Tomato growers spray high-wire crops from narrow rows. Today a worker does it by hand, in the mist. They need a battery-driven spraying robot that runs on the heating pipes between the rows and treats both sides in one pass. At the end of a row it comes off onto the concrete path, where one worker takes it to the next row. People share the house with it, so it must slow and stop for them, even on wet pipes. The air is warm and damp, and spray drifts onto everything.

The pipes are steel, 51 mm in diameter, 550 mm apart between centres, and lie on the path where the row begins. A bend of the same pipe joins them there. The leaves stand 450 to 550 mm from the row's middle.

| Target or limit | Value |
|---|---|
| Yearly volume | 120 |
| Liquid carried | 120 litres (120 kg) |
| Row length treated on one fill | at least 400 m |
| Height sprayed, above the path | 0.5 to 3.3 m, without gaps |
| Speed in the row | at least 0.7 m/s |
| Stopping distance, full, wet pipe (friction 0.1) | at most 1.2 m |
| Working time on one charge | 4 h |
| Supply, to suit the growers' chargers | 24 V, 600 W average |
| Width | at most 900 mm |
| Length | at most 1.7 m |
| Height above the path | at most 3.2 m |
| Mass, empty | at most 250 kg |
| Clearance between the pipes | passes over the 51 mm bend |
| Pull or push by hand | 300 N |
| Protection | IP44 |

The designer's answer:

**From pipe to path and back**

At the limits the robot weighs 250 + 120 = 370 kg full: 3,630 N, or about 900 N a wheel. It has two floors to run on, pipe and concrete, so I begin with the wheels.

Each wheel gets two treads: 120 mm for the pipe and, outside it, 220 mm for the path. The difference in radius is 50, so a 51 mm pipe lifts the wheel by only 1 mm as it takes over. A 35 degree cone between the treads guides the wheel onto the pipe. The driven pair is turned steel with a rubber tyre vulcanised on; the idlers are turned from cast nylon in one piece.

Getting to the next row is harder. On four fixed wheels, with the tyres 335 mm off the middle and axles 950 apart, each contact is 0.58 m from the centre. Even at a friction of 0.3, turning takes 0.3 x 3,630 x 0.58 = 630 N m, or 900 N at an end 0.7 m away. One worker can't do that. Powered steering would need steered axles that the pipes never use. So four swivel castors come down on two rockers and lift the wheels 15 mm off the path. A tie bar makes the rockers move alike, and one actuator drives them. With the castors right down and trailing outwards, their contact is 120 mm from the pivot and the actuator pushes 110 above it: 3,630 x 120 / 110 = 4.0 kN, against 6 kN. The actuator is self-locking. The castors have no brakes, so they stay down only while a button is held; on release the robot settles on its braked tyres.

**Drive**

A 370 W motor at 3,000 rpm gives 1.18 N m. A 15:1 worm and a chain on 10 and 15 teeth make 22.5:1. The axle turns at 133 rpm, which is 0.84 m/s on the pipe. At 70% efficiency it gets 18.5 N m, or 308 N at the rail; rolling at 3% of the weight needs 110 N.

Putting the gearbox straight on the axle would save the chain, but one low enough to clear the pipe bend has an 18 mm bore. On the path the wheel load bends the axle by 900 N x 135 mm = 121 N m, and an 18 mm shaft would see 212 MPa before its keyway is counted. The 25 mm C45 axle sees 97 MPa from this load at the sprocket's keyway. Fatigue, with the chain's pull and the keyway's notch, is still to be worked out. Each axle runs in two UCP205 blocks rated at 14 kN, which 900 N apiece hardly loads. Sleeves and spacers set the gauge, and the end bolts clamp the whole stack.

**Stopping on wet steel**

The spring brake could hold 2 x 22.5 = 45 N m at the axle, far more than wet pipe can pass on. Only the driven axle brakes, with about half the weight, so the robot slows at 0.49 m/s². That takes 0.84² / (2 x 0.49) = 0.72 m, plus 0.25 m for some 0.3 s of sensing and delay: 0.97 m. No bumper can absorb that. A safety scanner at each end therefore looks 1.5 m ahead and brings the drive down to a creep of 10 rpm. The bumper only has to deal with the creep: 4 mm to open the switch, 14 of delay and 7 of braking on the tyres, within its 30 mm stroke. Stop button, bumper switches and brake release all open both channels of a safety relay.

**Energy and weight low down**

Four hours at 600 W is 2,400 Wh. Lead batteries used to half their charge would have to hold 4,800 Wh, about 137 kg at 35 Wh/kg, more than half the mass limit. Two LiFePO4 blocks of 12.8 V and 150 Ah weigh 29 kg and give 0.8 x 3,840 / 600 = 5.1 h. They hang in a tray between the axles.

The frame is mostly 40 x 40 x 2 S235 tube, sawn, drilled and welded in a jig. Water, tank, pump housing and batteries, about 185 kg, put some 900 N on each long tube. Even if all of it hung at the middle of the 950 mm span, that would be roughly 60 MPa, against a yield of 235. The body is a 1.5 mm steel deck and skirt, laser-cut and rolled at the corners. At 120 a year, laser, brake, saw, lathe and mill cover nearly everything, and only the tank and tyre earn moulds.

**Tank and spray**

A tank of 800 x 470 x 375 in 1.5 mm stainless sheet would weigh about 20 kg. Rotationally moulded HDPE, 5 mm thick, weighs about 8 and has no seams. Sunk panels and flutes stiffen it, and two straps lie in moulded grooves. Below it stands an aluminium housing with pump, strainer and valves over a drip tray.

One boom in the middle, with nozzles to both sides, needs a single feed. The fans open 80 degrees. Five levels over the same height would be 581 mm apart, and a leaf hanging in to 400 mm from the middle meets fans only 596 wide, which barely overlap where they are thinnest. I take six levels, 465 apart. Twelve nozzles at 0.9 l/min use 10.8 l/min; the pump gives 15, and the surplus goes back and stirs the tank. A fill lasts 120 / 10.8 = 11.1 min, or about 560 m at full speed.

Level, the lower of the top two nozzles would reach 3.15 m on the nearest leaves. I tilt the top pair up by 15 degrees and the pair below it by 5. At 30 degrees the top pair would aim at the growing heads, but above a level pair it would leave a dry band of about 66 mm on leaves at 450 mm, which closes only at about 515 mm. The boom is brazed from 22 mm stainless pipe and brass holders, and is clamped to a 40 mm square stainless mast, itself held at its foot and 909 mm above the deck.

**Cabinet, cables, assembly**

The steel cabinet stands at the near end with controls on its roof, a touchscreen in its door and the handle in front. A 300 N pull, 585 mm above bolts that are 110 apart, puts at most 800 N on each of the two rear M8 bolts. Power cables come up through the floor on the right, signals mostly on the left; the battery leads are clipped along the right long tube, above the moving lift. The tank housing has one plug and two dry-break couplings.

The order is frame, gearmotor, driven axle, chain, idler axle, battery tray, rockers, actuator and batteries. Then come the body and bumpers, the cabinet, the housing with its tank, and last mast and boom. Eight screws free each side panel for wheels and chain; thumb screws free the pump covers.

**Check**

- Liquid: met; the tank holds about 130 litres to the brim.
- Row per fill: met, 560 m.
- Height sprayed: met; 0.5 and 3.3 m lie within the fans, which reach 3.4 m. On leaves at 450 mm the top fans fall 189 mm below their tips and the next pair's rise 405 above theirs. The tips are 469 apart in height, so the fans overlap by 189 + 405 - 469 = 125 mm, and by 50 mm at 400; the levels below overlap more. The price is aim at the heads.
- Speed: met, 0.84 m/s.
- Stopping: 0.97 m by calculation; to be tested on wet pipe.
- Working time: met, 5.1 h at 600 W.
- Supply: 24 V met; the average draw is to be tested. Whether the growers' chargers suit LiFePO4 has yet to be asked.
- Width: met, 795 mm over the drain hose's clip.
- Length: met, 1,532 mm over the bumper patches.
- Height: met, 2,875 mm, and 2,890 on the castors.
- Mass: 220 kg estimated; the first one is to be weighed.
- Pipe bend: to be tested with a full tank. The battery clamp's rods hang 56 mm above the path; tyres, axles and frame each let them down by about 1 mm under load, which leaves some 2 mm over the bend. A welded frame can be out by as much, so rods and nuts must sit higher before release.
- Hand force: the handle tube sees at most 14 MPa; the flex of the 1.5 mm cabinet front is to be tested. Rolling full on the castors, at 3% of the weight, takes 110 N; starting with them crosswise is to be tested too.
- IP44: open. The pump covers have 6 mm air slots, and IP4X keeps out a 1 mm wire, so pump, valve, float switch and pressure transmitter must be ordered to IP44 themselves; the rest is to be tested. The bare C45 axles also need a coating against the damp.

Other weak spots: the boom stands free for 875 mm above its upper clamp, and its sway is untested; it may call for a taller mast. Climbing onto the pipe takes about 280 N for a moment, and with rolling nearly 390 N. That is more than the 336 N peak on the tyres, so the robot's momentum has to help: at the creep it holds 2.5 J, and lifting one axle by 1 mm takes 1.8. From a standstill at the pipe it would stall, so the controller must back it off for a run; to be tested. Changing the batteries means lifting off the housing with the empty tank.

design.py (build123d, millimetres) builds the pieces and their assembly, and ends with product, the parts list, where each made piece names the folder of its shop programs. Its other words: bodies: what moves as one, the first standing still; joins: how the copies of a body hold; joints: a tree, each at 0 in the pose drawn; stops: copies that meet at the end of a range; loops: pins that close a linkage; couples: gears, screws, belts and cables; followers: pushed along until they touch; rolls: how it runs on the floor; springs: their two ends; cables: drawn only; order: each copy with the way it comes from, and how far; show: about six seconds of the product at work; along: threaded on before the wire is fixed; bends: pressed aside as the other moves; carries: the load of its use; yearly: how many are made in a year; spec: the ratings, loads, sizes and flows of such a product; drives: what moves each axis; tools: tool points with their payload; unit: two parts of one bought reducer or screw. Part 1 of 7:

FILE: design.py
"""Greenhouse pipe-rail spraying robot. x runs across the rails, y along them away from the cabinet, z up from the concrete path."""

import math

from build123d import *


# Track: heating pipes 51 x 2.25 at the standard gauge of 550
RAIL_GAUGE, RAIL_PIPE, RAIL_PLAY = 550, 51, 3.5

# Stock and holes
SKIN, SHEET, BEND_R = 1.5, 2, 2  # sheet thicknesses and their inner bend radius
TUBE, TUBE_WALL, TUBE_R = 40, 2, 4  # frame tube
CLEAR = {3: 3.4, 4: 4.5, 5: 5.5, 6: 6.6, 8: 9, 10: 11}  # ISO 273 medium clearance holes
RIVET_HOLE, CLINCH_6_HOLE, CLINCH_HOLE, CLINCH_4_HOLE, STUD_HOLE, STANDOFF_HOLE = 11, 8.7, 6.4, 5.4, 5, 4.2  # for M8 rivet nuts, M6, M5 and M4 clinch nuts, M5 studs and M3 standoffs
G18, G14, G38, G1 = (9.728, 0.907), (13.157, 1.337), (16.662, 1.337), (33.249, 2.309)  # ISO 228 pipe threads: diameter, pitch

# Body
WIDTH, CORNER, SKIRT_H, DECK = 770, 25, 175, 280
LENGTH = 1400
MID, SKIRT_Z = LENGTH / 2, DECK - SKIRT_H
HATCH = (368, 380, 6)  # the batteries go in here; to change them, housing and empty tank come off as one: four bolts, one plug, two couplings
SIDE_OPENING, SIDE_LAP, SIDE_SCREW_COUNT = (1256, 226, 10), 24, 6  # a screwed panel on each side uncovers wheels, chain and lift; the opening's length, top and corner
SIDE_SPAN = SIDE_OPENING[0] + SIDE_LAP
SIDE_SCREWS = [(SIDE_SPAN * (k / (SIDE_SCREW_COUNT - 1) - 0.5), SIDE_OPENING[1] + SIDE_LAP / 2) for k in range(SIDE_SCREW_COUNT)] + [(s * SIDE_SPAN / 2, SKIRT_Z + SIDE_LAP / 2) for s in (-1, 1)]
SKIRT_RAIL = (1240, 20, 1.5, 3)  # square tube that stiffens the lower edge of each side panel
HEAD_ROOM, DUCT_ROOM, GROMMET_ROOM, SPOUT_ROOM, WEEP = 19, 52, 28, 46, 8  # holes round rivet nut heads, large and small grommets and the tray's spout, and the drains under the mast's posts

# Frame
FRAME_TOP = DECK - SKIN
FRAME_Z, FRAME_LOW = FRAME_TOP - TUBE / 2, FRAME_TOP - TUBE
LONG_X, END_Y, END_L = 200, 32, 710
LONG_L, CROSS_L = LENGTH - 2 * END_Y - TUBE, 2 * LONG_X - TUBE
OUTRIGGER_L, OUTRIGGER_Y, HOUSING_BOLT_X = 135, (400, 970), 247  # the pump housing is bolted to them, outside its walls
OUTRIGGER_X = LONG_X + (TUBE + OUTRIGGER_L) / 2
CABINET_BOLTS, MAST_BOLTS, GUARD_BOLTS = (105, 215), (1240, 1325), (85, 120)  # along the long tubes
DECK_BOLTS = [(s * x, y) for x, rows in ((LONG_X, CABINET_BOLTS), (HOUSING_BOLT_X, OUTRIGGER_Y), (LONG_X, MAST_BOLTS)) for y in rows for s in (-1, 1)]
DUCT_X, DUCT_Y = 60, 150  # cable ways into the cabinet: power on the right, signals on the left
PEG_HOLE, END_CLIP_X, SIDE_CLIP_X, CLIP_WAY = 6.5, 130, (275, 315), (4, 20, 11)  # push-in cable clips; their way: from and to beside the peg, depth
LEAD_CLIP_X, LEAD_CLIP_Y, LEAD_CLIP_Z = 152, (305, 380, 570, 700), 252  # the battery leads are clipped on the tray bearer and along the right long tube, above the lift

# Axles and wheels
RAIL_TREAD, FLOOR_TREAD, FLOOR_W = 120, 220, 56
BELLY = 60
AXLE_D, AXLE_FIT, AXLE_Z, AXLE_Y = 25, 0.03, FLOOR_TREAD / 2, (225, 1175)
CONE, CONE_D = 35, 200  # the flanges are cones, which find the pipes from 19 aside
CONE_W, IDLER_CONE_W = ((d - RAIL_TREAD) / 2 * math.tan(math.radians(CONE)) for d in (CONE_D, FLOOR_TREAD))
FLANGE_X = round(RAIL_GAUGE / 2 + RAIL_PIPE / 2 * math.tan(math.radians(45 - CONE / 2)) + RAIL_PLAY)  # the cone's foot on the rail tread
TREAD_W, HUB_IN, HUB_OUT = 57, 45, 10  # measured from that foot
RECESS_D, SPIGOT_D, DISH_D, RIM_D, DISC_PCD = 96, 56, 174, 190, 86
IDLER_DISH, TYRE_W, TYRE_R = (106, 180, 36), 26, 3  # the dish: floor, mouth, and where its cone ends; 900 N squash a tyre by an eighth
AXLE_L, AXLE_TAP, LEAD_IN = 2 * (FLANGE_X + HUB_OUT) - 1, 24, 0.45  # 0.5 short at each end: the end bolts clamp wheels, spacers, bearing rings and sleeves as one stack (40 N m; 8 on the nylon idlers)
KEYWAY_DEPTH, KEYWAY_TOP = 4, 15.8  # DIN 6885 for a 25 shaft
WHEEL_KEY_X = FLANGE_X + (HUB_OUT - HUB_IN) / 2 - 1
SPACER_D, SPACER_BORE, END_CAP_D, END_CAP_T = 32, 26, 40, 5
PAD = (46, 160, 10)  # bearing pad

CHAIN_PITCH, CHAIN_ROLLER, CHAIN_PIN, CHAIN_PIN_L = 15.875, 10.16, 5.08, 19.6
CHAIN_INNER, CHAIN_OUTER, CHAIN_PLATE_H, CHAIN_PLATE_T, TOOTH_W = 9.65, 13.28, 14.73, 1.6, 9.1
TEETH, LINKS, WORM_RATIO = (10, 15), 28, 15
CHAIN_X, CHAIN_SLOPE = 152, 20
PITCH_R = [CHAIN_PITCH / 2 / math.sin(math.pi / n) for n in TEETH]
CHAIN_C = 122.3  # centre distance for 28 pitches
CHAIN_LEAN = math.asin((PITCH_R[0] - PITCH_R[1]) / CHAIN_C)
CHAIN_RUN = CHAIN_C * math.cos(CHAIN_LEAN) / CHAIN_PITCH  # a straight run, in pitches
OUTPUT_Y, OUTPUT_Z = AXLE_Y[0] - CHAIN_C * math.cos(math.radians(CHAIN_SLOPE)), AXLE_Z + CHAIN_C * math.sin(math.radians(CHAIN_SLOPE))
OUTPUT_D, OUTPUT_L, OUTPUT_KEYWAY_TOP, MOTOR_KEY_X, AXLE_KEY_X, AXLE_KEY_L = 18, 46.5, 11.8, 144, 141.5, 25  # the NMRV040's plug-in shaft, with a DIN 6885 key 6 x 6
MOTOR_HUB, AXLE_HUB = (32, 25), (57, 30)  # diameter, length in all; ISO 606 allows a hub of 32.8 on 10 teeth
GEARBOX_X, GEARBOX_W, GEARBOX_HALF, GEARBOX_TOP, WORM_Z, GEARBOX_PCD, GEARBOX_PILOT = 110, 71, 50, 71.5, 40, 75, (60, 2.5)  # NMRV040: side face with a 60 h8 pilot and 4 x M6
SLIDE_T, SLIDE_BORE, HEAD_SLOT = 5, 60.2, 11  # the gearbox is centred and screwed on a slide; the heads of its screws ride in slots of the motor plate
SLIDE_BOLTS, SLIDE_EAR = ((-66, 10), (-35, -66), (70, -42)), 12  # three bolts clamp the slide from the open side, in reach under the near bumper
MOTOR_PLATE_X = GEARBOX_X + SLIDE_T
MOTOR_D, MOTOR_FROM, MOTOR_L, BRAKE_L, ENCODER_L, MOTOR_COVER_L = 88, 70, 150, 32, 18, 60
MOTOR_PLATE_T, MOTOR_PLATE_R, MOTOR_PLATE_Z, MOTOR_PLATE_L, MOTOR_NOTCH, TENSION = 5, 7, (70, 248), 240, (56, 62), 6
GUARD_X, GUARD_Y, GUARD_Z, GUARD_DEEP, GUARD_TAB, GUARD_SLOT, GUARD_LIP = 173.5, (62, 286), 88, 46, (66, 140, 214), 36, 18
CHAIN_PAN_TOP, CHAIN_PAN_SCREW_Z = 108, 98  # the guard's pan comes off by two screws and a drop of 45, and bares the connecting link
JACK_AT, JACK_LUG, JACK_GAP, JACK_L = (-8, -16), (26, 20, 8), 8, 30  # a screw beside the output axis pushes gearbox and slide along their slots
BRAKE_ARM_TURN, BRAKE_ARM_Z, BRAKE_PIVOT_R, BRAKE_CABLE_R, BRAKE_PULL = 150, 20, 38, 80, 8

# Transfer gear: two rockers lower four castors, on which the robot is pushed along the path to the next row
# The far two are locked along the path, so that it tracks straight and can't swing or drift across; their pins are pulled only to turn it round.
PIVOT_Y, PIVOT_Z, PIVOT_D, PIVOT_L, PIVOT_HOLE = (480, 1045), 87, 19.95, 464, 20.1
PIVOT_PLATE_T, PIVOT_BOSS, PIVOT_PLATE_W, PIVOT_PLATE_Z = 6, 20, 70, (135, 270)
CLIP_X = LONG_X + TUBE / 2 + PIVOT_PLATE_T + 0.8
ROCKER_D, ROCKER_BORE, ROCKER_L, BUSH_SEAT = 32, 21, 436, (23, 22)
SWING, LEVER_BACK, LEVER_L, CASTOR_ARM, WHEEL_LIFT = 50, 15, 132, 95, 15  # raised, the levers lean back; lowered, the wheels are 15 off the path
CRANK_X, CRANK_T, CRANK_HUB, CRANK_EYE, LINK_HOLE, CASTOR_PAD_T = 193, 6, 26, 12, 10.1, 8  # the head of the actuator's pin, with 3 of side play, passes the pivot plate at 5
LEVER_UP, LEVER_DOWN = ((LEVER_L * math.sin(a), LEVER_L * math.cos(a)) for a in map(math.radians, (LEVER_BACK, LEVER_BACK - SWING)))
EYE_Z = PIVOT_Z + LEVER_UP[1]
TIE_W, TIE_T, TIE_WASHER, LINK_PLAY, LUG_W, LUG_Z = 25, 8, (18, 10.2, 1.5), 0.15, 110, 205
TIE_X = CRANK_X + CRANK_T / 2 + TIE_WASHER[2] + LINK_PLAY + TIE_T / 2
ACTUATOR_RET, ACTUATOR_STROKE, ACTUATOR_EYE, ACTUATOR_SLOT, ACTUATOR_OFF, ACTUATOR_GEAR = 280, 110, 28, (8.2, 19, 30), 46, (22, 67)
LIFT_SENSOR_D, LIFT_SENSOR_GAP, LIFT_SENSOR_AT, SENSOR_LUG = 12, 2, (37, 106), (62, 24, 3)  # M12 x 1, from the far pivot: it sees the left lever only while the castors clear the pipes

# Batteries: two LiFePO4 blocks of 12.8 V 150 Ah, BCI group 27, between the axles; 80% of their 3840 Wh last 5.1 h at 600 W
BATTERY, BATTERY_Y, BATTERY_GAP, TERMINAL = (306, 173, 212), 685, 13, (120, 61.5, 16, 14)
BATTERY_GRIP, BATTERY_STRAP = (170, 70, 22), (25, 2)  # the hollow in the lid, and the carrying strap across it
TRAY_L, TRAY_W, TRAY_Z, TRAY_FLANGE, TRAY_LIP, TRAY_BOLT_X = 371, 318, BELLY, 38, 25, 120  # the actuator's pins, with 3 of side play, pass its wall at 11
TRAY_BEARER_H = 20  # the tray's near end hangs on a flat tube, over which the battery leads pass
CROSS_Y = (BATTERY_Y - (TRAY_L + TUBE) / 2, BATTERY_Y + (TRAY_L + TUBE) / 2)
CLAMP_BAR, CLAMP_ROD_X, CLAMP_ROD_L, CLAMP_ROD_Z = (222, 24, 4), 100, 230, TRAY_Z - 4
FUSE, BATTERY_PAD, BATTERY_SPACER = (36, 70, 20), (120, 20, 6), (120, 16, 40)  # the holder on the plus post; foam pads take up the scatter of the blocks
WELL, WELL_WALL, WELL_R, WELL_AT, WELL_LID = (100, 200, 32), 4, 6, (135, 35), (4, 15)  # posts and fuse stand in two lidded wells of the drip tray, just behind the side covers; the lid's overhang and depth

# So it creeps when a scanner sees something within 1.5 m, over the last 2 m of a row, and off the rails. The creep is 10 rpm at the axle, and 11 trip the brake.
# From 11 rpm a bump takes 25 of the bumper's stroke on the tyres (4 to open the switch, 14 of delay, 7 of braking), and 17 on the rails.
BUMPER_W, BUMPER_H, BUMPER_R, BUMPER_Z = 740, 62, 28, 136
PATCH, BUMPER_DOT = (60, 48, 1), (5, 20)
BUMPER_OUT, BUMPER_STROKE = 65, 30  # pushed right in, it still stands 12 ahead of the handle
GUIDE_D, GUIDE_BORE, GUIDE_TAP = 12, 12.5, 14
GUIDE_THROAT, GUIDE_RELIEF = (14, 6), 18  # the guides are slots, narrow only at a short throat, so that one end of the bumper goes right in alone (3 degrees)
BLOCK, BLOCK_SCREW_X, BLOCK_Y = (50, 40, 32), 18, END_Y - TUBE / 2
SPRING_D, SPRING_WIRE, SPRING_FREE, SPRING_COILS, SPRING_ROOM = 17, 1.6, 98, 14, 21  # 26 N each as fitted, 59 N pushed in
SPRING_L = BUMPER_OUT - SHEET + BLOCK_Y
STRIKER_D, STRIKER_L, STRIKER_NOSE, STRIKER_RAMP, SWITCH_LIFT = 30, 34, 9.5, 30, 4.5  # at a bump its cone forces the switch open, and its barrel keeps it so
SWITCH_FOOT, SWITCH_FOOT_SCREWS, SWITCH_ARM = (22, 4, 38), ((14, 12), (14, 30)), 20  # the switch's bracket on the guide block: edge, front and back of its foot
SWITCH_BRACKET_T, SWITCH_BRACKET_R = 3, 4  # it bears the 40 N that tear welded contacts apart
HANGER_T, HANGER_R, HANGER_Z, HANGER_FOOT = 6, 8, (84, 270), 58
SENSOR_D, SENSOR_L, SENSOR_Y, SENSOR_Z = 18, 45, 38, 57  # M18 x 1, set 7 above the pipe and 187 ahead of the axle
SCANNER, SCANNER_HEAD, SCANNER_EARS = (80, 80, 55), (72, 40), (104, 4, 46)  # body; optics; ears: width, thickness, screws from the middle
SCANNER_AT, SCANNER_BRACKET, SCANNER_R = (-120, 125, 157), (108, 170, 3), 4  # it hangs head down and looks out under the bumper, 80 above the path

# Cabinet
CABINET_W, CABINET_H = 440, 630
CABINET_Y, CABINET_D, CABINET_RETURN = 55, 200, 24
DOOR_W, DOOR_H, DOOR_Z, DOOR_GAP = 392, 506, 283, 4
DOOR_D, DOOR_PIVOT, DOOR_OPEN, REBATE_D, REBATE_LIP = 20, 9, 105, 28, 22
GASKET_T, GASKET_W, GASKET_R, HINGE_HOLES, HINGE_SPACER = 12, 15, 3, (5.2, 5.1), (10, 3.6)  # the door squeezes the gasket by a third
HINGE_PLATE = (20, 2 * (DOOR_PIVOT - SKIN), 4)  # the pivot's shoulder passes through the rebate and seats on this tapped plate
STAY_REACH, STAY_FROM_HINGE, STAY_Z = 42, 110, 215  # a sliding stay stops the door 6 degrees before it would meet the cabinet; 60 N at the door's edge pull 220 N in it
STAY_LUG, STAY_EYE, STAY_BRACKET_W = (150, 4), 10, 40  # its lug on the door, and its bracket along the cabinet's side
STAY_BAR, STAY_BOSS_H, STAY_SLIDER = (14, 3), 7.8, (190, 25, 6)  # the slider: from the door's pin, length, width
SCREEN, DISPLAY, SCREEN_UP, DISPLAY_UP = (204, 150, 6), (154, 86), 135, 4
SCREEN_BAND, SCREEN_LAMP = 24, (90, 62, 4)
SCREEN_CUT, SCREEN_DEEP, SCREEN_CLAMP = (192, 138), 34, 45
LATCH, LATCH_X, LATCH_BARREL = (31, 90, 5), 136, (14, -21)
LATCH_CUT, TONGUE, TONGUE_RAMP, KEEPER, KEEPER_Z = (24, 72), (62, 34, 7), 5, (20, 120, 3), -45
HANDLE_D, HANDLE_W, HANDLE_Z, HANDLE_END_T, HANDLE_FOOT, HANDLE_MID_T = 40, 420, 585, 14, 70, 28
HANDLE_OUT, HANDLE_WALL, HANDLE_SPIGOT, HANDLE_SCREW_Z, HANDLE_TAP = 53, 2, 10, 22, 14
HANDLE_MID_FOOT, HANDLE_MID_SCREWS, HANDLE_END_R, HANDLE_MID_R = (-14, 34), (-2, 22), 6, 2
CONTROL_Y, CONTROL_PITCH, METER, METER_CUT, PANEL_HOLE = 65, 78, (50, 29, 4), (46, 26), 22.3  # holes to IEC 60947-5-1
ISOLATOR_AT, SOCKET_AT, RELEASE_AT = (75, 110), (130, 110), (100, 195)  # on the right side, in reach with the door shut
RELEASE_TURN, BOWDEN_AT = 90, (5, RELEASE_AT[0])  # the brake release's cable leaves through the floor
BOWDEN_BEND = 12  # radius of its bends, in diameters of the conduit: the steel wire takes a set in tight ones
GRILLE, GRILLE_Y, GRILLE_Z, AIR_HOLE = (150, 13), 100, 322, 116
GRILLE_TAP, FAN_GUARD_T = 11.5, 3
BACK, BACK_RAIL, BACK_GASKET = (432, 625), 16, (396, 597, 3, 2)  # the gasket: its window, and its thickness free and squeezed
BACK_SIDE_SCREWS = [(s * 207, CABINET_H / 2 + 140 * k) for s in (-1, 1) for k in range(-2, 3)]
BACK_RAIL_X, BACK_RAIL_Z = 70, (SHEET + BACK_RAIL / 2, CABINET_H - SHEET - BACK_RAIL / 2)
BACK_SCREWS = BACK_SIDE_SCREWS + [(s * BACK_RAIL_X, z) for z in BACK_RAIL_Z for s in (-1, 1)]
EAVES = 8  # the roof drips clear of the back panel
CONNECTOR_AT, CONNECTOR_THREAD, CONNECTOR_NOSE, CONNECTOR_L, CONNECTOR_ROOM = (-160, 75), (23, 1), 14, 75, 44  # the pump housing's M23 plug reaches the back panel through its near wall
PLATE, PLATE_Z, PLATE_STUDS, PLATE_GAP = (350, 430), 325, (160, 200), 10  # for service it comes out through the door
BIG_GROMMET, SMALL_GROMMET = (40, 32), (20, 15)  # hole and bore

# Electrics on the mounting plate
BOARD, BOARD_AT, BOARD_LIFT = (160, 100, 1.6), (-70, 135), 8
BOARD_HOLES = [(75 * s, 45 * t) for s in (-1, 0, 1) for t in (-1, 1)]
BOARD_PLUGS = {"supply": (-58, -1), "sensors": (-26, -1), "motor": (16.5, -1), "safety": (40.5, -1), "relays": (61, -1), "driver": (-58, 1), "panel": (-25, 1), "screen": (30, 1), "radio": (58, 1)}  # x, and the lower or upper edge
DRIVER, DRIVER_AT, DRIVER_HOLES = (150, 95, 42), (-70, -140), (69, 35)
RADIO, RADIO_AT, RADIO_HOLES = (90, 70, 26), (105, 135), 52
DIN_L, DIN_W, DIN_H, DIN_END = 340, 35, 7.5, 10  # top-hat rail TS 35 x 7.5, IEC 60715
LOW_DIN_L, LOW_DIN_AT = 120, (85, -140)
TERMINALS, CONVERTER, SAFETY_RELAY, CONTACTOR = (62.4, 90, 60), (35, 90, 70), (45, 96, 115), (45, 80, 85)  # width, height, depth
BREAKER, PUMP_RELAY, LIFT_RELAY, MINUS_BLOCK, CHARGE_FUSE = (36, 82, 72), (18, 80, 65), (16, 80, 65), (28, 66, 50), (18, 80, 58)
TERMINAL_PITCH = 5.2
DIN_X = {"terminals": -122, "converter": -71, "safety": -26, "contactor": 22, "breaker": 66, "pump": 96, "down": 116, "up": 134}
DIN_AT = {**{device: (x, 0) for device, x in DIN_X.items()}, "minus": (62, LOW_DIN_AT[1]), "charger": (100, LOW_DIN_AT[1])}

# Tank and pump housing
TANK_W, TANK_R, TANK_END_R, TANK_TOP, LID_D, LID_H, LID_BOSS = 470, 35, 30, 675, 165, 33, 76
TANK_L, TANK_H, TANK_WALL, TANK_Y = 800, 375, 5, 685  # 130 litres to the brim
STRAP_Y, STRAP_W, STRAP_T, GROOVE_DEEP, GROOVE_W, GROOVE_RAMP = 200, 30, 1, 4, 34, 12
STRAP_FOOT_Z, STRAP_LUG_Z, STRAP_LUG, STRAP_PLATE = 310, 288, (20, 8), (16, 3)  # a draw screw at each end has 22 to take up
MAT, TANK_STOP, TANK_PLAY, TANK_PAD, TANK_PAD_Z = (400, 740, 2), (300, 100, 4), 10, (200, 14, 14), 41  # a rubber mat and two padded end stops hold a tank that is 1% long or short
PANEL_DEEP, PANEL_RAMP, PANEL_Z, SIDE_PANELS = 5, 15, (70, 290), ((-297, 120), (0, 290), (297, 120))  # stiffening panels
FLUTE_W, FLUTE_Z = 60, (115, 245)  # flutes across the ends, along the pull of the mould
FILLER_D, FILLER_PCD, LID_THREAD, RING, RING_GASKET = 122, 142, (112, 4), (158, 7, 22), (3, 2)
RING_PILOT, RING_SINK = 3.2, (8.5, 3.6)  # six tapping screws hold the ring
PORT_D, PORT_ROOM, PORT_BOSS = 25, 56, (48, 24, 20)  # spin-welded bosses with a G1 thread: flange, length, bore
UNION, PORT_GASKET = (42, 12, 32), (30, 2.5, 2)  # cocks, jet and float switch screw on by union nuts (across, from, to) and flat gaskets (across, free, squeezed)
OUTLET_AT, DRAIN_AT, RETURN_AT, LEVEL_AT = (120, 280), (-90, -330), (-120, 250), (0, 0)  # from the tank's middle
HOUSING_H, HOUSING_W, HOUSING_L = TANK_TOP - TANK_H - MAT[2], TANK_W - 2 * GROOVE_DEEP, TANK_L + 2 * TANK_PLAY
PAN_T, PAN_R, DRIP_H, SEAT_H, END_RETURN = 3, 4, 40, 55, 50
HOUSING_LUG, SPOUT, SPOUT_AT, DRIVER_HOLE = (32, 40, 8), (40, 2, 30), (-90, 300), 16  # the spout passes all that the pump gives; a nut driver reaches the studs through the seat
BEARER, BEARER_R, BEARER_Y = (25, 448), 3, 95
COVER_L, COVER_Z, COVER_SCREW_Y, COVER_SCREW_Z, HOSE_NOTCH = 716, (20, 263), 250, (30, 254), 22  # they come off by hand, for cocks, strainer, regulator and fuse
COVER_SLOTS = (6, 90, 12, 14, 110)  # air slots: width, height, number, pitch, height of their middle
COCK_DROP, COCK_L, COCK_SLOT, DRAIN_CLIP_Z = 72, 85, 65, 264
DRAIN_HOSE, PORT_H = 15, TANK_TOP - TANK_H - COCK_DROP

# Plumbing on the drip tray, measured from the tank's middle
PUMP_AT, PUMP_FEET, PUMP_AXIS, PUMP_HEAD_X, PUMP_PORT = (-100, -180), (40, 56), 62, 120, 65
STRAINER_AT, STRAINER_HEAD, STRAINER_PORT, STRAINER_SCREW = (120, -190), 60, 65, 15
BRACKET_W, BRACKET_FOOT, BRACKET_STUDS = 70, 45, (28, 22)
MANIFOLD, MANIFOLD_AT, MANIFOLD_FOOT, MANIFOLD_STUD_X = (32, 130, 48), (20, 155), (66, 8), 26
GALLERY_D, GALLERY_Z, GALLERY_TAP, RISER_D, MANIFOLD_PORTS = 11, 28, 14, 6, ((-36, G38), (4, G14), (38, G18))
FILTER_L, VALVE_L = 110, 80
COUPLING_X, COUPLING_Z, COUPLING_THREAD, COUPLING, COUPLING_TAIL = (MANIFOLD_AT[0], 70), 65, (18, 1), (14, 24, 32), 22  # feed hose and gauge line part at the far wall; ends of barrel, body and nipple

# Mast: heights above the deck
MAST, MAST_TOP, POST, POST_X, HEAD_W, HEAD_H, HEAD_TOP = 40, 1728, 35, 77.5, 205, 40, 958
NOTCH, SADDLE, SADDLE_Z = (60, 28, 32), (46, 28, 12), 909
MAST_Y, MAST_WALL, MAST_R, HEAD_FRONT = 1290, 1.5, 3, 35
BASE, BASE_T, GUSSET, POST_CAP_T = (440, -70, 55), 10, (45, 150, 4), 8
SOCKET, SOCKET_H, SOCKET_BOLT_Z, SADDLE_LIP, SADDLE_PLAY = 45, 80, 50, 6, 0.4
HOSE_HOLE_X, GAUGE_X, GAUGE_BLOCK, GAUGE_EARS, GAUGE_TOP = -42, 80, (22, 22, 38), (44, 5, 14, 16), 964
GAUGE_WAY = 4
AERIAL, AERIAL_STUD = (38, 12), (12, 1.75, 20)  # the aerial caps the mast, 1050 above the tank, and its lead runs down inside
BRACKET_Z, BRACKET_BOLT, CLAMP_RISE = (859, 1667), 9, 38
CRUSH_D, CRUSH_WALL, CRUSH_HOLE = 10, 1.5, 10.2  # the bracket bolts clamp on these tubes
STAY_D, STAY_WALL, STAY_HOLE, SOCKET_TUBE_L, SOCKET_Y = 14, 2.5, 14.25, 42.5, -0.5  # as do the M8 bolts, which pull the mast against the rear of socket and head
CLAMP, CLAMP_BOLT, BOOM_PLATE_T = (20, 50, 30), 16.5, 4  # DIN 3015 pipe clamp

# Boom
BOOM_D, NOZZLE_PITCH, NOZZLE_TOP, STAGGER, NOZZLE_TIP, NOZZLE_HEAD = 22, 465, 2574, 45, 45, 18
CLAMP_COVER_T = 3
LEVELS, BOOM_Y, BOOM_WALL = 6, 63, 1.5
HOLDER_D, HOLDER_L, PLUG_RIM = 26, 80, 3
HOLDER_WAIST, NOZZLE_BALL, NOZZLE_TILT, SECOND_TILT = (21, 24), 6, 15, 5  # the top two nozzles and the two below them are swivelled up on their balls, so that their fans overlap
HOLDER_BORE, HOLDER_SOCKET, BRAZE_GAP = 12, 10, 0.1
PIPE_L = NOZZLE_PITCH - HOLDER_L + 2 * HOLDER_SOCKET
LEVEL_Z = [NOZZLE_TOP - STAGGER / 2 - k * NOZZLE_PITCH for k in range(LEVELS)]
FEED_Z, FEED_BOSS, FEED_SPIGOT, FEED_BORE, FEED_TAP = 1280, (20, 20), (10, 3), 7, 11  # behind the boom

# Catalogue sizes of bought units
KEY_B, KEY_H, KEY_L = 8, 7, 50  # DIN 6885 A
# pillow block UCP205
PILLOW_H = 36.5  # shaft height
PILLOW_L = 140  # length of the foot
PILLOW_A = 38  # width of the foot
PILLOW_E = 105  # bolt spacing
PILLOW_HOLE = 13  # bolt slot width
PILLOW_SLOT = 18  # bolt slot length
PILLOW_G = 15  # foot thickness at the bolts
PILLOW_TOP = 71  # height in all
PILLOW_BODY = 23  # width of the housing round the bearing
PILLOW_BORE = 25  # shaft diameter
PILLOW_SEAT = 52  # ball seat of the insert
PILLOW_B = 34.1  # inner ring's length
PILLOW_SHORT = 14.3  # inner ring from the middle to its short end
PILLOW_BO = 17  # insert's outer ring width
PILLOW_RIM = 33.7  # inner ring's outside
PILLOW_GRUB = 6  # two grub screws, 120 degrees apart
PILLOW_END = 5  # grub screws from the long end
# swivel castor 75 x 32
CASTOR_D = 75  # wheel diameter
CASTOR_W = 32  # tread width
CASTOR_H = 100  # height from the floor to the plate's top
CASTOR_TRAIL = 25  # from the swivel's axis to the axle
CASTOR_L = 80  # side of the square plate
CASTOR_T = 2.5  # thickness of plate and legs
CASTOR_PITCH = 60  # hole spacing
CASTOR_HEAD = 56  # diameter of the swivel's ball race
CASTOR_HEAD_H = 16  # from the plate's top to the underside of the fork's crown
CASTOR_HUB = 36  # room between the legs, the hub's length
CASTOR_AXLE = 10  # axle diameter
CASTOR_RIM = 55  # inside diameter of the tread ring
CASTOR_ROUND = 0.22  # rounding of the tread's edges, as a share of its width
LOCK_X = (22, 58)  # its direction lock reaches from and to here, from the swivel's axis
LOCK_Z = 12  # the lock's pin below the plate's top
LOCK_PIN = 6  # pin diameter
LOCK_PULL = 8  # pin's stroke
# rivet nut M8
RIVET_NUT_D = 8  # thread
RIVET_NUT_BODY = 10.9  # body diameter
RIVET_NUT_HEAD = 16  # head diameter
RIVET_NUT_HT = 1.5  # head thickness
RIVET_NUT_L = 18  # whole length before setting
RIVET_NUT_TL = 8  # threaded length, at the far end
RIVET_NUT_NECK = 9  # bore of the thin-walled neck
# flanged bush 20 x 23
BUSH_BORE = 20  # shaft diameter
BUSH_OD = 23  # housing bore
BUSH_L = 21.5  # length in all, flange included
BUSH_FLANGE = 30  # flange diameter
BUSH_T = 1.5  # flange thickness
BUSH_CH = 1.2  # length of the lead-in outside
# circlip DIN 471 20 x 1.2
CIRCLIP_T = 1.2  # ring thickness
CIRCLIP_LUG = 4  # height of the lugs, across the ring
CIRCLIP_B = 2.6  # ring's width opposite the gap
CIRCLIP_HOLE = 2  # plier holes
CIRCLIP_WIDE = 4  # width of a lug, along the ring
CIRCLIP_GROOVE = 19  # groove diameter
CIRCLIP_GAP = 3.6  # gap between the lugs, fitted
# position switch with roller plunger
SWITCH = (16, 30, 50)  # body: thickness, width, height
SWITCH_FREE = 13.5  # from the roller's axis to the body, plunger out
SWITCH_ROLLER = (12, 4)  # diameter and width
SWITCH_PLUNGER = 10  # plunger's diameter
SWITCH_PITCH = 20  # between the two M4 holes
SWITCH_HOLE_UP = 10  # from the body's lower end to them
# fan 120 x 25
FAN_S = 120  # side of the square frame
FAN_T = 25  # depth of the frame
FAN_P = 105  # pitch of the four screw holes
FAN_HOLE = 4.3  # screw hole
FAN_FL = 4  # thickness of each of the two flanges
FAN_BORE = 115.6  # air duct's inner diameter
FAN_HUB = 42  # rotor hub's diameter
FAN_BLADES = 7  # blades
FAN_ARMS = 4  # struts that hold the motor
FAN_ARM = 3.4  # depth of the struts
FAN_WIRE = 1.5  # lead's outer diameter
# pressure gauge 50
GAUGE_D = 49  # outside diameter of the case
GAUGE_DEPTH = 27.5  # depth of the case
GAUGE_TD = 13.16  # thread diameter
GAUGE_PITCH = 1.337  # thread pitch
GAUGE_TL = 13  # length of the stud with its tip
GAUGE_TIP = 2  # length of the tip that centres the washer
GAUGE_TIPD = 5  # diameter of the tip
GAUGE_SW = 14  # across the spanner flats
GAUGE_C = 32  # height of the dial's middle above the thread's shoulder
GAUGE_A = 10  # from the thread's axis to the back of the case
GAUGE_REST = 135  # pointer at zero, anticlockwise from the top
# P-clip 15
P_CLIP_D = 15  # diameter of the cable, pipe or hose that it holds
P_CLIP_W = 12  # width of the steel band
P_CLIP_T = 0.8  # thickness of the band
P_CLIP_LINER = 1.5  # thickness of the rubber under the band
P_CLIP_BEND = 1.5  # inner radius of the upper leg's bend
P_CLIP_HOLE = 5.3  # screw hole
P_CLIP_HX = 14.5  # from the bundle's axis to the screw
P_CLIP_END = 20.5  # from the bundle's axis to the legs' end
P_CLIP_RUN = 6.74  # straight rubber on the lower leg
P_CLIP_ARC = 293  # how far the rubber goes round the loop
P_CLIP_WIDE = 14.4  # width over the rubber
# tube plugs 40 x 40 and 20 x 20
BIG_PLUG, SMALL_PLUG = (40, 5, 13, 1.6), (20, 3, 11, 1.2)  # side, head, depth in the tube, wall of the sleeve
PLUG_GRIP = 0.04  # the ribs stand proud of the tube's bore by this
# elbow barb R1/4
ELBOW_D = 13.157  # thread's major diameter
ELBOW_PITCH = 1.337  # thread pitch
ELBOW_L = 11  # thread length
ELBOW_BODY = 14  # square body, spanner size
ELBOW_HOSE = 8  # hose bore
ELBOW_BARB = 9  # diameter over the barbs
ELBOW_BARB_L = 18  # length of the tail
ELBOW_N = 4  # barbs
ELBOW_BORE = 6  # waterway
ELBOW_K = 8.4  # height of the tail's axis

# Worked out from the sizes above
PAD_Z = AXLE_Z + PILLOW_H
BEARING_POST_L = FRAME_LOW - PAD_Z - PAD[2]
SPACER_X = LONG_X + PILLOW_SHORT
SPACER_L = FLANGE_X - HUB_IN - SPACER_X
RING_X = LONG_X + PILLOW_SHORT - PILLOW_B  # the bearing rings' inner ends
DRIVE_SLEEVE_L, SPROCKET_SPACER_L = RING_X + CHAIN_X + TOOTH_W / 2 - AXLE_HUB[1], RING_X - CHAIN_X - TOOTH_W / 2
CASTOR_DROP = PIVOT_Z + WHEEL_LIFT - CASTOR_H
WHEEL_KEYS = [(-WHEEL_KEY_X, KEY_L), (WHEEL_KEY_X, KEY_L)]
CLIP_GROOVE = (19, 1.3)  # DIN 471 for a 20 shaft
GUIDE_L = SHEET + SPRING_L + BLOCK[1]
ROLLER_Z = (STRIKER_D + SWITCH_ROLLER[0]) / 2 - SWITCH_LIFT  # at rest the switch's roller just touches the striker's cone
ROLLER_Y = BLOCK[1] + STRIKER_L - STRIKER_NOSE + SWITCH_LIFT / math.tan(math.radians(STRIKER_RAMP)) + SWITCH_ROLLER[0] / 2 * math.tan(math.radians(STRIKER_RAMP / 2))
SWITCH_SCREWS = [(ROLLER_Y + s * SWITCH_PITCH / 2, ROLLER_Z + SWITCH_FREE + SWITCH_HOLE_UP) for s in (-1, 1)]
LATCH_DEEP = REBATE_D + SKIN + KEEPER[2]
HINGE_X = DOOR_PIVOT - DOOR_W / 2
# The stay's pins, across and inward from the door's pivot: on the cabinet, and on the door when shut and when open
STAY_FIXED = Vector(DOOR_W / 2 + DOOR_GAP - REBATE_LIP / 2 - HINGE_X, REBATE_D + SKIN + STAY_REACH - DOOR_PIVOT)
STAY_SHUT = Vector(STAY_FROM_HINGE, SKIN + STAY_REACH - DOOR_PIVOT)
STAY_L, STAY_OUT = ((STAY_FIXED - STAY_SHUT.rotate(Axis.Z, -turn)).length for turn in (0, DOOR_OPEN))
HANDLE_SCREWS = [(s * (HANDLE_W - HANDLE_END_T) / 2, HANDLE_Z + t * HANDLE_SCREW_Z) for s in (-1, 1) for t in (-1, 1)] + [(0, HANDLE_Z + z) for z in HANDLE_MID_SCREWS]
BOARD_SCREWS = [(BOARD_AT[0] + x, BOARD_AT[1] + y) for x, y in BOARD_HOLES]
DRIVER_SCREWS = [(DRIVER_AT[0] + s * DRIVER_HOLES[0], DRIVER_AT[1] + t * DRIVER_HOLES[1]) for s in (-1, 1) for t in (-1, 1)]
RADIO_SCREWS = [(RADIO_AT[0] + s * RADIO_HOLES, RADIO_AT[1]) for s in (-1, 1)]
DIN_SCREWS = [(x + s * (length / 2 - DIN_END), y) for length, (x, y) in ((DIN_L, (0, 0)), (LOW_DIN_L, LOW_DIN_AT)) for s in (-1, 1)]
TANK_PORTS = [OUTLET_AT, DRAIN_AT, RETURN_AT, LEVEL_AT]
PUMP_STUDS = [(PUMP_AT[0] + s * PUMP_FEET[0], PUMP_AT[1] + t * PUMP_FEET[1]) for s in (-1, 1) for t in (-1, 1)]
STRAINER_STUDS = [(STRAINER_AT[0] + STRAINER_HEAD / 2 + BRACKET_STUDS[0], STRAINER_AT[1] + s * BRACKET_STUDS[1]) for s in (-1, 1)]
MANIFOLD_STUDS = [(MANIFOLD_AT[0] + s * MANIFOLD_STUD_X, MANIFOLD_AT[1]) for s in (-1, 1)]
MAST_POST_L = HEAD_TOP - SHEET - POST_CAP_T - BASE_T
PIPE_Z = [z + HOLDER_L / 2 - HOLDER_SOCKET for z in LEVEL_Z[1:]]  # the pipes' lower ends

LOW, HIGH = (Align.CENTER, Align.CENTER, Align.MIN), (Align.CENTER, Align.CENTER, Align.MAX)
SIDES = (-1, 1)
X, Y, Z = Vector(1, 0, 0), Vector(0, 1, 0), Vector(0, 0, 1)


def at(point, z_dir=Z, x_dir=None):
    """A place whose z axis points along z_dir."""
    return Location(Plane(origin=point, z_dir=z_dir, x_dir=x_dir or (Y if abs(Vector(z_dir).X) > 0.9 else X)))


def corners(dx, dy):
    return [(s * dx, t * dy) for t in SIDES for s in SIDES]


def circle_of(pcd, count, start=45):
    return [(pcd / 2 * math.cos(a), pcd / 2 * math.sin(a)) for k in range(count) for a in [math.radians(start + 360 * k / count)]]


def folded(points, t, r):
    """Section of folded sheet: one face runs through the points, the thickness t lies to its left, r is the inner radius."""
    p = [Vector(q) for q in points]
    ways = [(b - a).normalized() for a, b in zip(p, p[1:])]
    left = [Vector(-w.Y, w.X) for w in ways]
    edges = [Edge.make_line(p[k], p[k] + left[k] * t) for k in (0, -1)]
    for depth in (0, t):
        start = p[0] + left[0] * depth
        for k in range(1, len(p) - 1):
            turn = math.copysign(1, ways[k - 1].cross(ways[k]).Z)
            radius = r + t if turn > 0 else r
            mitre = (left[k - 1] + left[k]) / (1 + left[k - 1].dot(left[k]))
            arc = [p[k] + mitre * radius * turn - n * (radius * turn - depth) for n in (left[k - 1], mitre.normalized(), left[k])]
            edges += [Edge.make_line(start, arc[0]), Edge.make_three_point_arc(*arc)]
            start = arc[2]
        edges.append(Edge.make_line(start, p[-1] + left[-1] * depth))
    return Face(Wire(edges))


def channel(width, height, t, r):
    """U section with the outside of its web on the x axis; a negative height turns the legs down."""
    half = math.copysign(width / 2, height)
    return folded([(-half, height), (-half, 0), (half, 0), (half, height)], t, r)


def pan(length, width, height, t, r):
    """A sheet on z = 0 with four folded flanges and relieved corners."""
    with BuildPart() as part:  # the corners are welded shut and dressed before coating; those beads are not drawn
        for plane, across, along in ((Plane.XZ, length, width), (Plane.YZ, width, length)):
            with BuildSketch(plane):
                add(channel(across, height, t, r))
            extrude(amount=along / 2 - r - 1.5 * t, both=True)
    return part.part


def box_tube(length, side=TUBE, wall=TUBE_WALL, r=TUBE_R, plane=Plane.XY):
    """Square tube about the plane's normal, centred on the origin."""
    with BuildPart() as part:
        with BuildSketch(plane):
            RectangleRounded(side, side, r)
            RectangleRounded(side - 2 * wall, side - 2 * wall, r - wall, mode=Mode.SUBTRACT)
        extrude(amount=length / 2, both=True)
    return part.part


def turned(profile):
    """The solid that a half section of (radius, z) points sweeps about z."""
    with BuildPart() as part:
        with BuildSketch(Plane.XZ):
            with BuildLine():
                Polyline(*profile, close=True)
            make_face()
        revolve(axis=Axis.Z)
    return part.part


def drill(d, depth, *places):
    """Holes in the part being built, each going down from its place."""
    with Locations(*places):
        Cylinder(d / 2, depth, align=HIGH, mode=Mode.SUBTRACT)


def tap(d, pitch, depth, *places):
    """Blind tapped holes: the thread at its major diameter, and the tap drill with its point beyond it."""
    core, deep = round(d - pitch, 1) / 2, depth + 2 * pitch
    drill(d, depth, *places)
    drill(2 * core, deep, *places)
    with Locations(*[place * Pos(0, 0, -deep) for place in places]):
        Cone(0, core, 0.364 * core, align=HIGH, mode=Mode.SUBTRACT)


# ---- Frame and body

def make_long_tube():
    with BuildPart() as part:
        add(box_tube(LONG_L, plane=Plane.XZ))
        drill(RIVET_HOLE, TUBE_WALL, *[at((0, y - MID, TUBE / 2)) for y in CABINET_BOLTS + MAST_BOLTS])
        drill(RIVET_HOLE, TUBE_WALL, *[at((0, y - MID, -TUBE / 2), -Z) for y in GUARD_BOLTS])
        drill(PEG_HOLE, TUBE_WALL, *[at((-TUBE / 2, y - MID, LEAD_CLIP_Z - FRAME_Z), -X) for y in LEAD_CLIP_Y], at((0, MAST_Y - MID, -TUBE / 2), -Z))
    return part.part


def make_end_tube():
    with BuildPart() as part:
        add(box_tube(END_L, plane=Plane.YZ))
        drill(PEG_HOLE, TUBE_WALL, *[at((s * END_CLIP_X, 0, -TUBE / 2), -Z) for s in SIDES])
    return part.part


def make_cross_tube():
    with BuildPart() as part:
        add(box_tube(CROSS_L, plane=Plane.YZ))
        drill(RIVET_HOLE, TUBE_WALL, *[at((s * TRAY_BOLT_X, 0, -TUBE / 2), -Z) for s in SIDES])
    return part.part


def make_tray_bearer():
    with BuildPart() as part:
        with BuildSketch(Plane.YZ):
            RectangleRounded(TUBE, TRAY_BEARER_H, TUBE_R)
            RectangleRounded(TUBE - 2 * TUBE_WALL, TRAY_BEARER_H - 2 * TUBE_WALL, TUBE_R - TUBE_WALL, mode=Mode.SUBTRACT)
        extrude(amount=CROSS_L / 2, both=True)
        drill(RIVET_HOLE, TUBE_WALL, *[at((s * TRAY_BOLT_X, 0, -TRAY_BEARER_H / 2), -Z) for s in SIDES])
        drill(PEG_HOLE, TUBE_WALL, (LEAD_CLIP_X, 0, TRAY_BEARER_H / 2))
    return part.part


def make_outrigger():
    with BuildPart() as part:
        add(box_tube(OUTRIGGER_L, plane=Plane.YZ))
        drill(RIVET_HOLE, TUBE_WALL, (HOUSING_BOLT_X - OUTRIGGER_X, 0, TUBE / 2))
        drill(PEG_HOLE, TUBE_WALL, *[at((x - OUTRIGGER_X, 0, -TUBE / 2), -Z) for x in SIDE_CLIP_X])
    return part.part


def make_bearing_post():
    with BuildPart() as part:
        add(box_tube(BEARING_POST_L))
    return part.part


def make_bearing_pad():
    """Carries a UCP205 pillow block: two M10 at 105."""
    with BuildPart() as part:
        with BuildSketch():
            RectangleRounded(PAD[0], PAD[1], 5)
            with Locations(*[(0, s * PILLOW_E / 2) for s in SIDES]):
                Circle(5, mode=Mode.SUBTRACT)
        extrude(amount=PAD[2])
    return part.part


def make_deck():
    with BuildPart() as part:
        with BuildSketch():
            RectangleRounded(WIDTH, LENGTH, CORNER)
            with Locations((0, BATTERY_Y - MID)):
                RectangleRounded(*HATCH, mode=Mode.SUBTRACT)
            with Locations(*[(x, y - MID) for x, y in DECK_BOLTS]):
                Circle(HEAD_ROOM / 2, mode=Mode.SUBTRACT)
            with Locations(*[(s * DUCT_X, DUCT_Y - MID) for s in SIDES]):
                Circle(DUCT_ROOM / 2, mode=Mode.SUBTRACT)
            with Locations((BOWDEN_AT[0], CABINET_Y + BOWDEN_AT[1] - MID)):
                Circle(GROMMET_ROOM / 2, mode=Mode.SUBTRACT)
            with Locations((SPOUT_AT[0], TANK_Y + SPOUT_AT[1] - MID)):
                Circle(SPOUT_ROOM / 2, mode=Mode.SUBTRACT)
            with Locations(*[(s * POST_X, MAST_Y - MID) for s in SIDES]):
                Circle(WEEP / 2 + 2, mode=Mode.SUBTRACT)  # the mast's posts drain to the ground, between cross tube and end tube
            with Locations((0, MAST_Y - MID)):
                Circle(SMALL_GROMMET[0] / 2, mode=Mode.SUBTRACT)  # the mast drains beside the aerial's lead, whose grommet stays open
        extrude(amount=SKIN)
    return part.part


def skirt():
    """Half of the skirt: an end wall on y = 0 with rolled corners, the holes for the bumper's springs, and half of each side's opening."""
    length, top, corner = SIDE_OPENING
    with BuildPart() as part:
        with BuildSketch():
            add(channel(WIDTH, MID, SKIN, CORNER - SKIN))
        extrude(amount=SKIRT_H - SKIN)
        with BuildSketch(Plane.YZ):
            with Locations((MID, 0)):
                RectangleRounded(length, 2 * (top - SKIRT_Z), corner)
        extrude(amount=WIDTH / 2, both=True, mode=Mode.SUBTRACT)
        drill(SPRING_ROOM, SKIN, *[at((s * RAIL_GAUGE / 2, 0, BUMPER_Z - SKIRT_Z), -Y) for s in SIDES])
        drill(CLINCH_HOLE, SKIN, *[at((s * WIDTH / 2, MID + y, z - SKIRT_Z), X * s) for s in SIDES for y, z in SIDE_SCREWS if y < 0])
    return part.part


def make_near_skirt():
    with BuildPart() as part:
        add(skirt())
        drill(CLEAR[5], SKIN, at((-WIDTH / 2, TANK_Y + DRAIN_AT[1] + P_CLIP_HX, DRAIN_CLIP_Z - SKIRT_Z), -X))
    return part.part


def make_far_skirt():
    return skirt()


def make_side_panel():
    """Origin on the path, under its middle."""
    with BuildPart() as part:
        with BuildSketch():
            with Locations((0, SKIRT_Z)):
                RectangleRounded(SIDE_SPAN + SIDE_LAP, SIDE_OPENING[1] + SIDE_LAP - SKIRT_Z, 6, align=(Align.CENTER, Align.MIN))
            with Locations(*SIDE_SCREWS):
                Circle(CLEAR[6] / 2, mode=Mode.SUBTRACT)  # wide on their M5 screws, for the scatter of the welded body
        extrude(amount=SKIN)
    return part.part


def make_skirt_rail():
    with BuildPart() as part:
        add(box_tube(*SKIRT_RAIL, plane=Plane.XZ))
    return part.part


# ---- Running gear

def axle(keys):
    """Ground bar along z, tapped M10 at both ends; the keyways (place, length) face +x."""
    with BuildPart() as part:
        Cylinder((AXLE_D - AXLE_FIT) / 2, AXLE_L)
        chamfer(part.edges().filter_by(GeomType.CIRCLE), LEAD_IN)
        tap(10, 1.5, AXLE_TAP, *[at((0, 0, s * AXLE_L / 2), Z * s) for s in SIDES])
        with BuildSketch(Plane.YZ.offset(AXLE_D / 2)):
            for z, length in keys:
                with Locations((0, z)):
                    SlotOverall(length, KEY_B, rotation=90)
        extrude(amount=-KEYWAY_DEPTH, mode=Mode.SUBTRACT)
    return part.part


def make_drive_axle():
    return axle(WHEEL_KEYS + [(-AXLE_KEY_X, AXLE_KEY_L)])


def make_idler_axle():
    return axle(WHEEL_KEYS)


def keyway():
    """Broaches the hub of the wheel being built."""
    with Locations((KEYWAY_TOP / 2, 0, 0)):
        Box(KEYWAY_TOP, KEY_B, 2 * TREAD_W, mode=Mode.SUBTRACT)

def make_drive_roller():
    """Rail tread for 51 pipe, with a spigot for the floor disc."""
    bore, tread = AXLE_D / 2, RAIL_TREAD / 2
    with BuildPart() as part:
        add(turned([(bore, 1 - HUB_IN), (bore + 1, -HUB_IN), (RECESS_D / 2, -HUB_IN), (RECESS_D / 2, -TREAD_W), (tread - 2, -TREAD_W), (tread, 2 - TREAD_W), (tread, 0),
                    (SPIGOT_D / 2 - 0.03, 0), (SPIGOT_D / 2 - 0.03, HUB_OUT - 1), (SPIGOT_D / 2 - 1.03, HUB_OUT), (bore, HUB_OUT)]))
        keyway()
        tap(8, 1.25, 14, *[Pos(x, y) for x, y in circle_of(DISC_PCD, 4)])
    return part.part


def make_floor_disc():
    """Guide cone and rim; the cone's edge is the tyre's shoulder and keeps the pipe off the rubber."""
    bore, tread, shoulder = SPIGOT_D / 2, RAIL_TREAD / 2, FLOOR_W - TYRE_W
    with BuildPart() as part:
        add(turned([(bore, 1), (bore + 1, 0), (tread, 0), (CONE_D / 2, CONE_W), (CONE_D / 2, shoulder), (RIM_D / 2, shoulder), (RIM_D / 2, FLOOR_W), (DISH_D / 2, FLOOR_W), (DISH_D / 2, CONE_W),
                    (tread, HUB_OUT), (bore, HUB_OUT)]))
        drill(CLEAR[8], HUB_OUT, *[(x, y, HUB_OUT) for x, y in circle_of(DISC_PCD, 4)])
    return part.part


def make_tyre():
    """80 Shore A, vulcanised onto the floor disc."""
    with BuildPart() as part:
        with Locations((0, 0, FLOOR_W)):
            Cylinder(FLOOR_TREAD / 2, TYRE_W, align=HIGH)
        fillet(part.edges().filter_by(GeomType.CIRCLE), TYRE_R)
        drill(RIM_D, TYRE_W, (0, 0, FLOOR_W))
    return part.part


def make_idler_wheel():
    """Rail tread for 51 pipe, guide cone and floor tread in one piece of cast nylon."""
    bore, tread, floor = AXLE_D / 2, RAIL_TREAD / 2, FLOOR_TREAD / 2
    with BuildPart() as part:
        add(turned([(bore, 1 - HUB_IN), (bore + 1, -HUB_IN), (RECESS_D / 2 - 8, -HUB_IN), (RECESS_D / 2 - 8, -TREAD_W), (tread - 2, -TREAD_W), (tread, 2 - TREAD_W), (tread, 0),
                    (floor, IDLER_CONE_W), (floor, FLOOR_W - 2), (floor - 2, FLOOR_W),
                    (IDLER_DISH[1] / 2, FLOOR_W), (IDLER_DISH[1] / 2, IDLER_DISH[2]), (IDLER_DISH[0] / 2, HUB_OUT), (bore, HUB_OUT)]))
        keyway()
    return part.part


def ring(d, bore, length):
    with BuildPart() as part:
        Cylinder(d / 2, length, align=LOW)
        drill(bore, length, (0, 0, length))
    return part.part


def make_wheel_spacer():
    return ring(SPACER_D, SPACER_BORE, SPACER_L)


def make_drive_sleeve():
    return ring(SPACER_D, SPACER_BORE, DRIVE_SLEEVE_L)


def make_sprocket_spacer():
    return ring(SPACER_D, SPACER_BORE, SPROCKET_SPACER_L)


def make_idler_sleeve():
    return ring(SPACER_D, SPACER_BORE, 2 * RING_X)


def make_axle_cap():
    return ring(END_CAP_D, CLEAR[10], END_CAP_T)


def make_motor_plate():
    """Origin on the gearbox's output axis; three clinch nuts take the slide's bolts. It is also the inner wall of the chain case."""
    low, top = (z - OUTPUT_Z for z in MOTOR_PLATE_Z)
    start = END_Y + TUBE / 2 - OUTPUT_Y
    with BuildPart() as part:
        with BuildSketch(Plane.XZ.offset(-start)):
            add(folded([(LONG_X - TUBE / 2 - MOTOR_PLATE_X, top), (0, top), (0, low)], MOTOR_PLATE_T, MOTOR_PLATE_R))
        extrude(amount=-MOTOR_PLATE_L)
        with BuildSketch(Plane.YZ):
            SlotCenterPoint((start, SLIDE_BOLTS[0][1]), SLIDE_BOLTS[0], 2 * SLIDE_EAR)
        extrude(amount=MOTOR_PLATE_T)
        with BuildSketch(Plane.YZ):
            SlotCenterToCenter(TENSION, OUTPUT_D + 10)
            with Locations(*circle_of(GEARBOX_PCD, 4)):
                SlotCenterToCenter(TENSION, HEAD_SLOT)
            with Locations(*SLIDE_BOLTS):
                Circle(CLINCH_6_HOLE / 2)
            with Locations((MOTOR_NOTCH[0], WORM_Z)):
                RectangleRounded(MOTOR_PLATE_L, MOTOR_NOTCH[1], 6, align=(Align.MIN, Align.CENTER))
            axle_at = Vector(AXLE_Y[0] - OUTPUT_Y, AXLE_Z - OUTPUT_Z)
            SlotCenterPoint((axle_at.X, low), axle_at, GUARD_SLOT)
        extrude(amount=MOTOR_PLATE_T, mode=Mode.SUBTRACT)
    return part.part


def make_motor_slide():
    """Takes the NMRV040's side face: pilot 60, four M6 on 75. Its slots tension the chain; the step in its edge clears the jack lug."""
    (front, low, rear), ear, half = SLIDE_BOLTS, SLIDE_EAR, GEARBOX_HALF
    with BuildPart() as part:
        with BuildSketch() as plan:
            Polygon((front[0] - ear, front[1] + ear), (front[0] - ear, front[1] - ear), (-half, low[1] - ear), (low[0] + ear, low[1] - ear), (rear[0] + ear, rear[1] - ear), (rear[0] + ear, rear[1] + ear),
                    (half, rear[1] + ear), (half, half), (-half, half), align=None)
            fillet(plan.vertices(), 4)
            Circle(SLIDE_BORE / 2, mode=Mode.SUBTRACT)
            with Locations(*circle_of(GEARBOX_PCD, 4)):
                Circle(CLEAR[6] / 2, mode=Mode.SUBTRACT)
            with Locations(*SLIDE_BOLTS):
                SlotCenterToCenter(TENSION, CLEAR[6], mode=Mode.SUBTRACT)
        extrude(amount=SLIDE_T)
    return part.part


def make_jack_lug():
    """Origin on its M8 screw; the edge at +x is welded to the motor plate."""
    with BuildPart() as part:
        with BuildSketch():
            with Locations((SLIDE_T - JACK_AT[0], 0)):
                Rectangle(JACK_LUG[0], JACK_LUG[1], align=(Align.MAX, Align.CENTER))
            Circle(4, mode=Mode.SUBTRACT)
        extrude(amount=JACK_LUG[2])
    return part.part


def make_chain_guard():
    """Origin on the drive axle in the outer face; two flanges close its ends, a tab hangs it under the long tube, and the axle drops out of its slot."""
    front, back = (y - AXLE_Y[0] for y in GUARD_Y)
    low, top, relief = GUARD_Z - AXLE_Z, FRAME_LOW - RIVET_NUT_HT - AXLE_Z, BEND_R + 1.5 * SKIN
    with BuildPart() as part:
        with BuildSketch(Plane.XY.offset(low)):
            add(folded([(-GUARD_DEEP, front), (0, front), (0, back), (-GUARD_DEEP, back)], SKIN, BEND_R))
        extrude(amount=top - low - relief)
        with BuildSketch(Plane.XZ.offset(AXLE_Y[0] - GUARD_TAB[0] - relief)):
            add(folded([(GUARD_TAB[2] - GUARD_X, top), (-SKIN, top), (-SKIN, 0)], SKIN, BEND_R))
        extrude(amount=GUARD_TAB[0] + relief - GUARD_TAB[1])
        with BuildSketch(Plane.YZ):
            SlotCenterPoint((0, low), (0, 0), GUARD_SLOT)
        extrude(amount=-SKIN, mode=Mode.SUBTRACT)
        drill(CLEAR[8], SKIN, *[(LONG_X - GUARD_X, y - AXLE_Y[0], top) for y in GUARD_BOLTS])
        drill(CLINCH_HOLE, SKIN, *[at((-GUARD_DEEP / 2, y, CHAIN_PAN_SCREW_Z - AXLE_Z), Y * s) for y, s in zip((front, back), SIDES)])
    return part.part


def make_chain_pan():
    """Origin under its middle. The outer wall carries on that of the guard, and the ends lap over its flanges."""
    length, half, relief = GUARD_Y[1] - GUARD_Y[0] + 2 * SKIN, GUARD_DEEP / 2, BEND_R + 1.5 * SKIN
    with BuildPart() as part:
        with BuildSketch(Plane.XZ):
            add(folded([(-half, GUARD_LIP), (-half, 0), (half, 0), (half, GUARD_Z - BELLY - 0.5)], SKIN, BEND_R))
        extrude(amount=length / 2 - relief, both=True)
        with BuildSketch(Plane.YZ):
            add(channel(length, CHAIN_PAN_TOP - BELLY, SKIN, BEND_R))
        extrude(amount=half - relief, both=True)
        drill(CLEAR[5], SKIN, *[at((0, s * length / 2, CHAIN_PAN_SCREW_Z - BELLY), Y * s) for s in SIDES])
    return part.part


# ---- Transfer gear

def tangents(a, ra, b, rb):
    """The quadrilateral between two circles whose long sides touch both."""
    a, b = Vector(a), Vector(b)
    way, lean = (b - a).normalized(), math.degrees(math.acos((ra - rb) / (b - a).length))
    left, right = way.rotate(Axis.Z, lean), way.rotate(Axis.Z, -lean)
    return Face(Wire.make_polygon([a + right * ra, b + right * rb, b + left * rb, a + left * ra]))
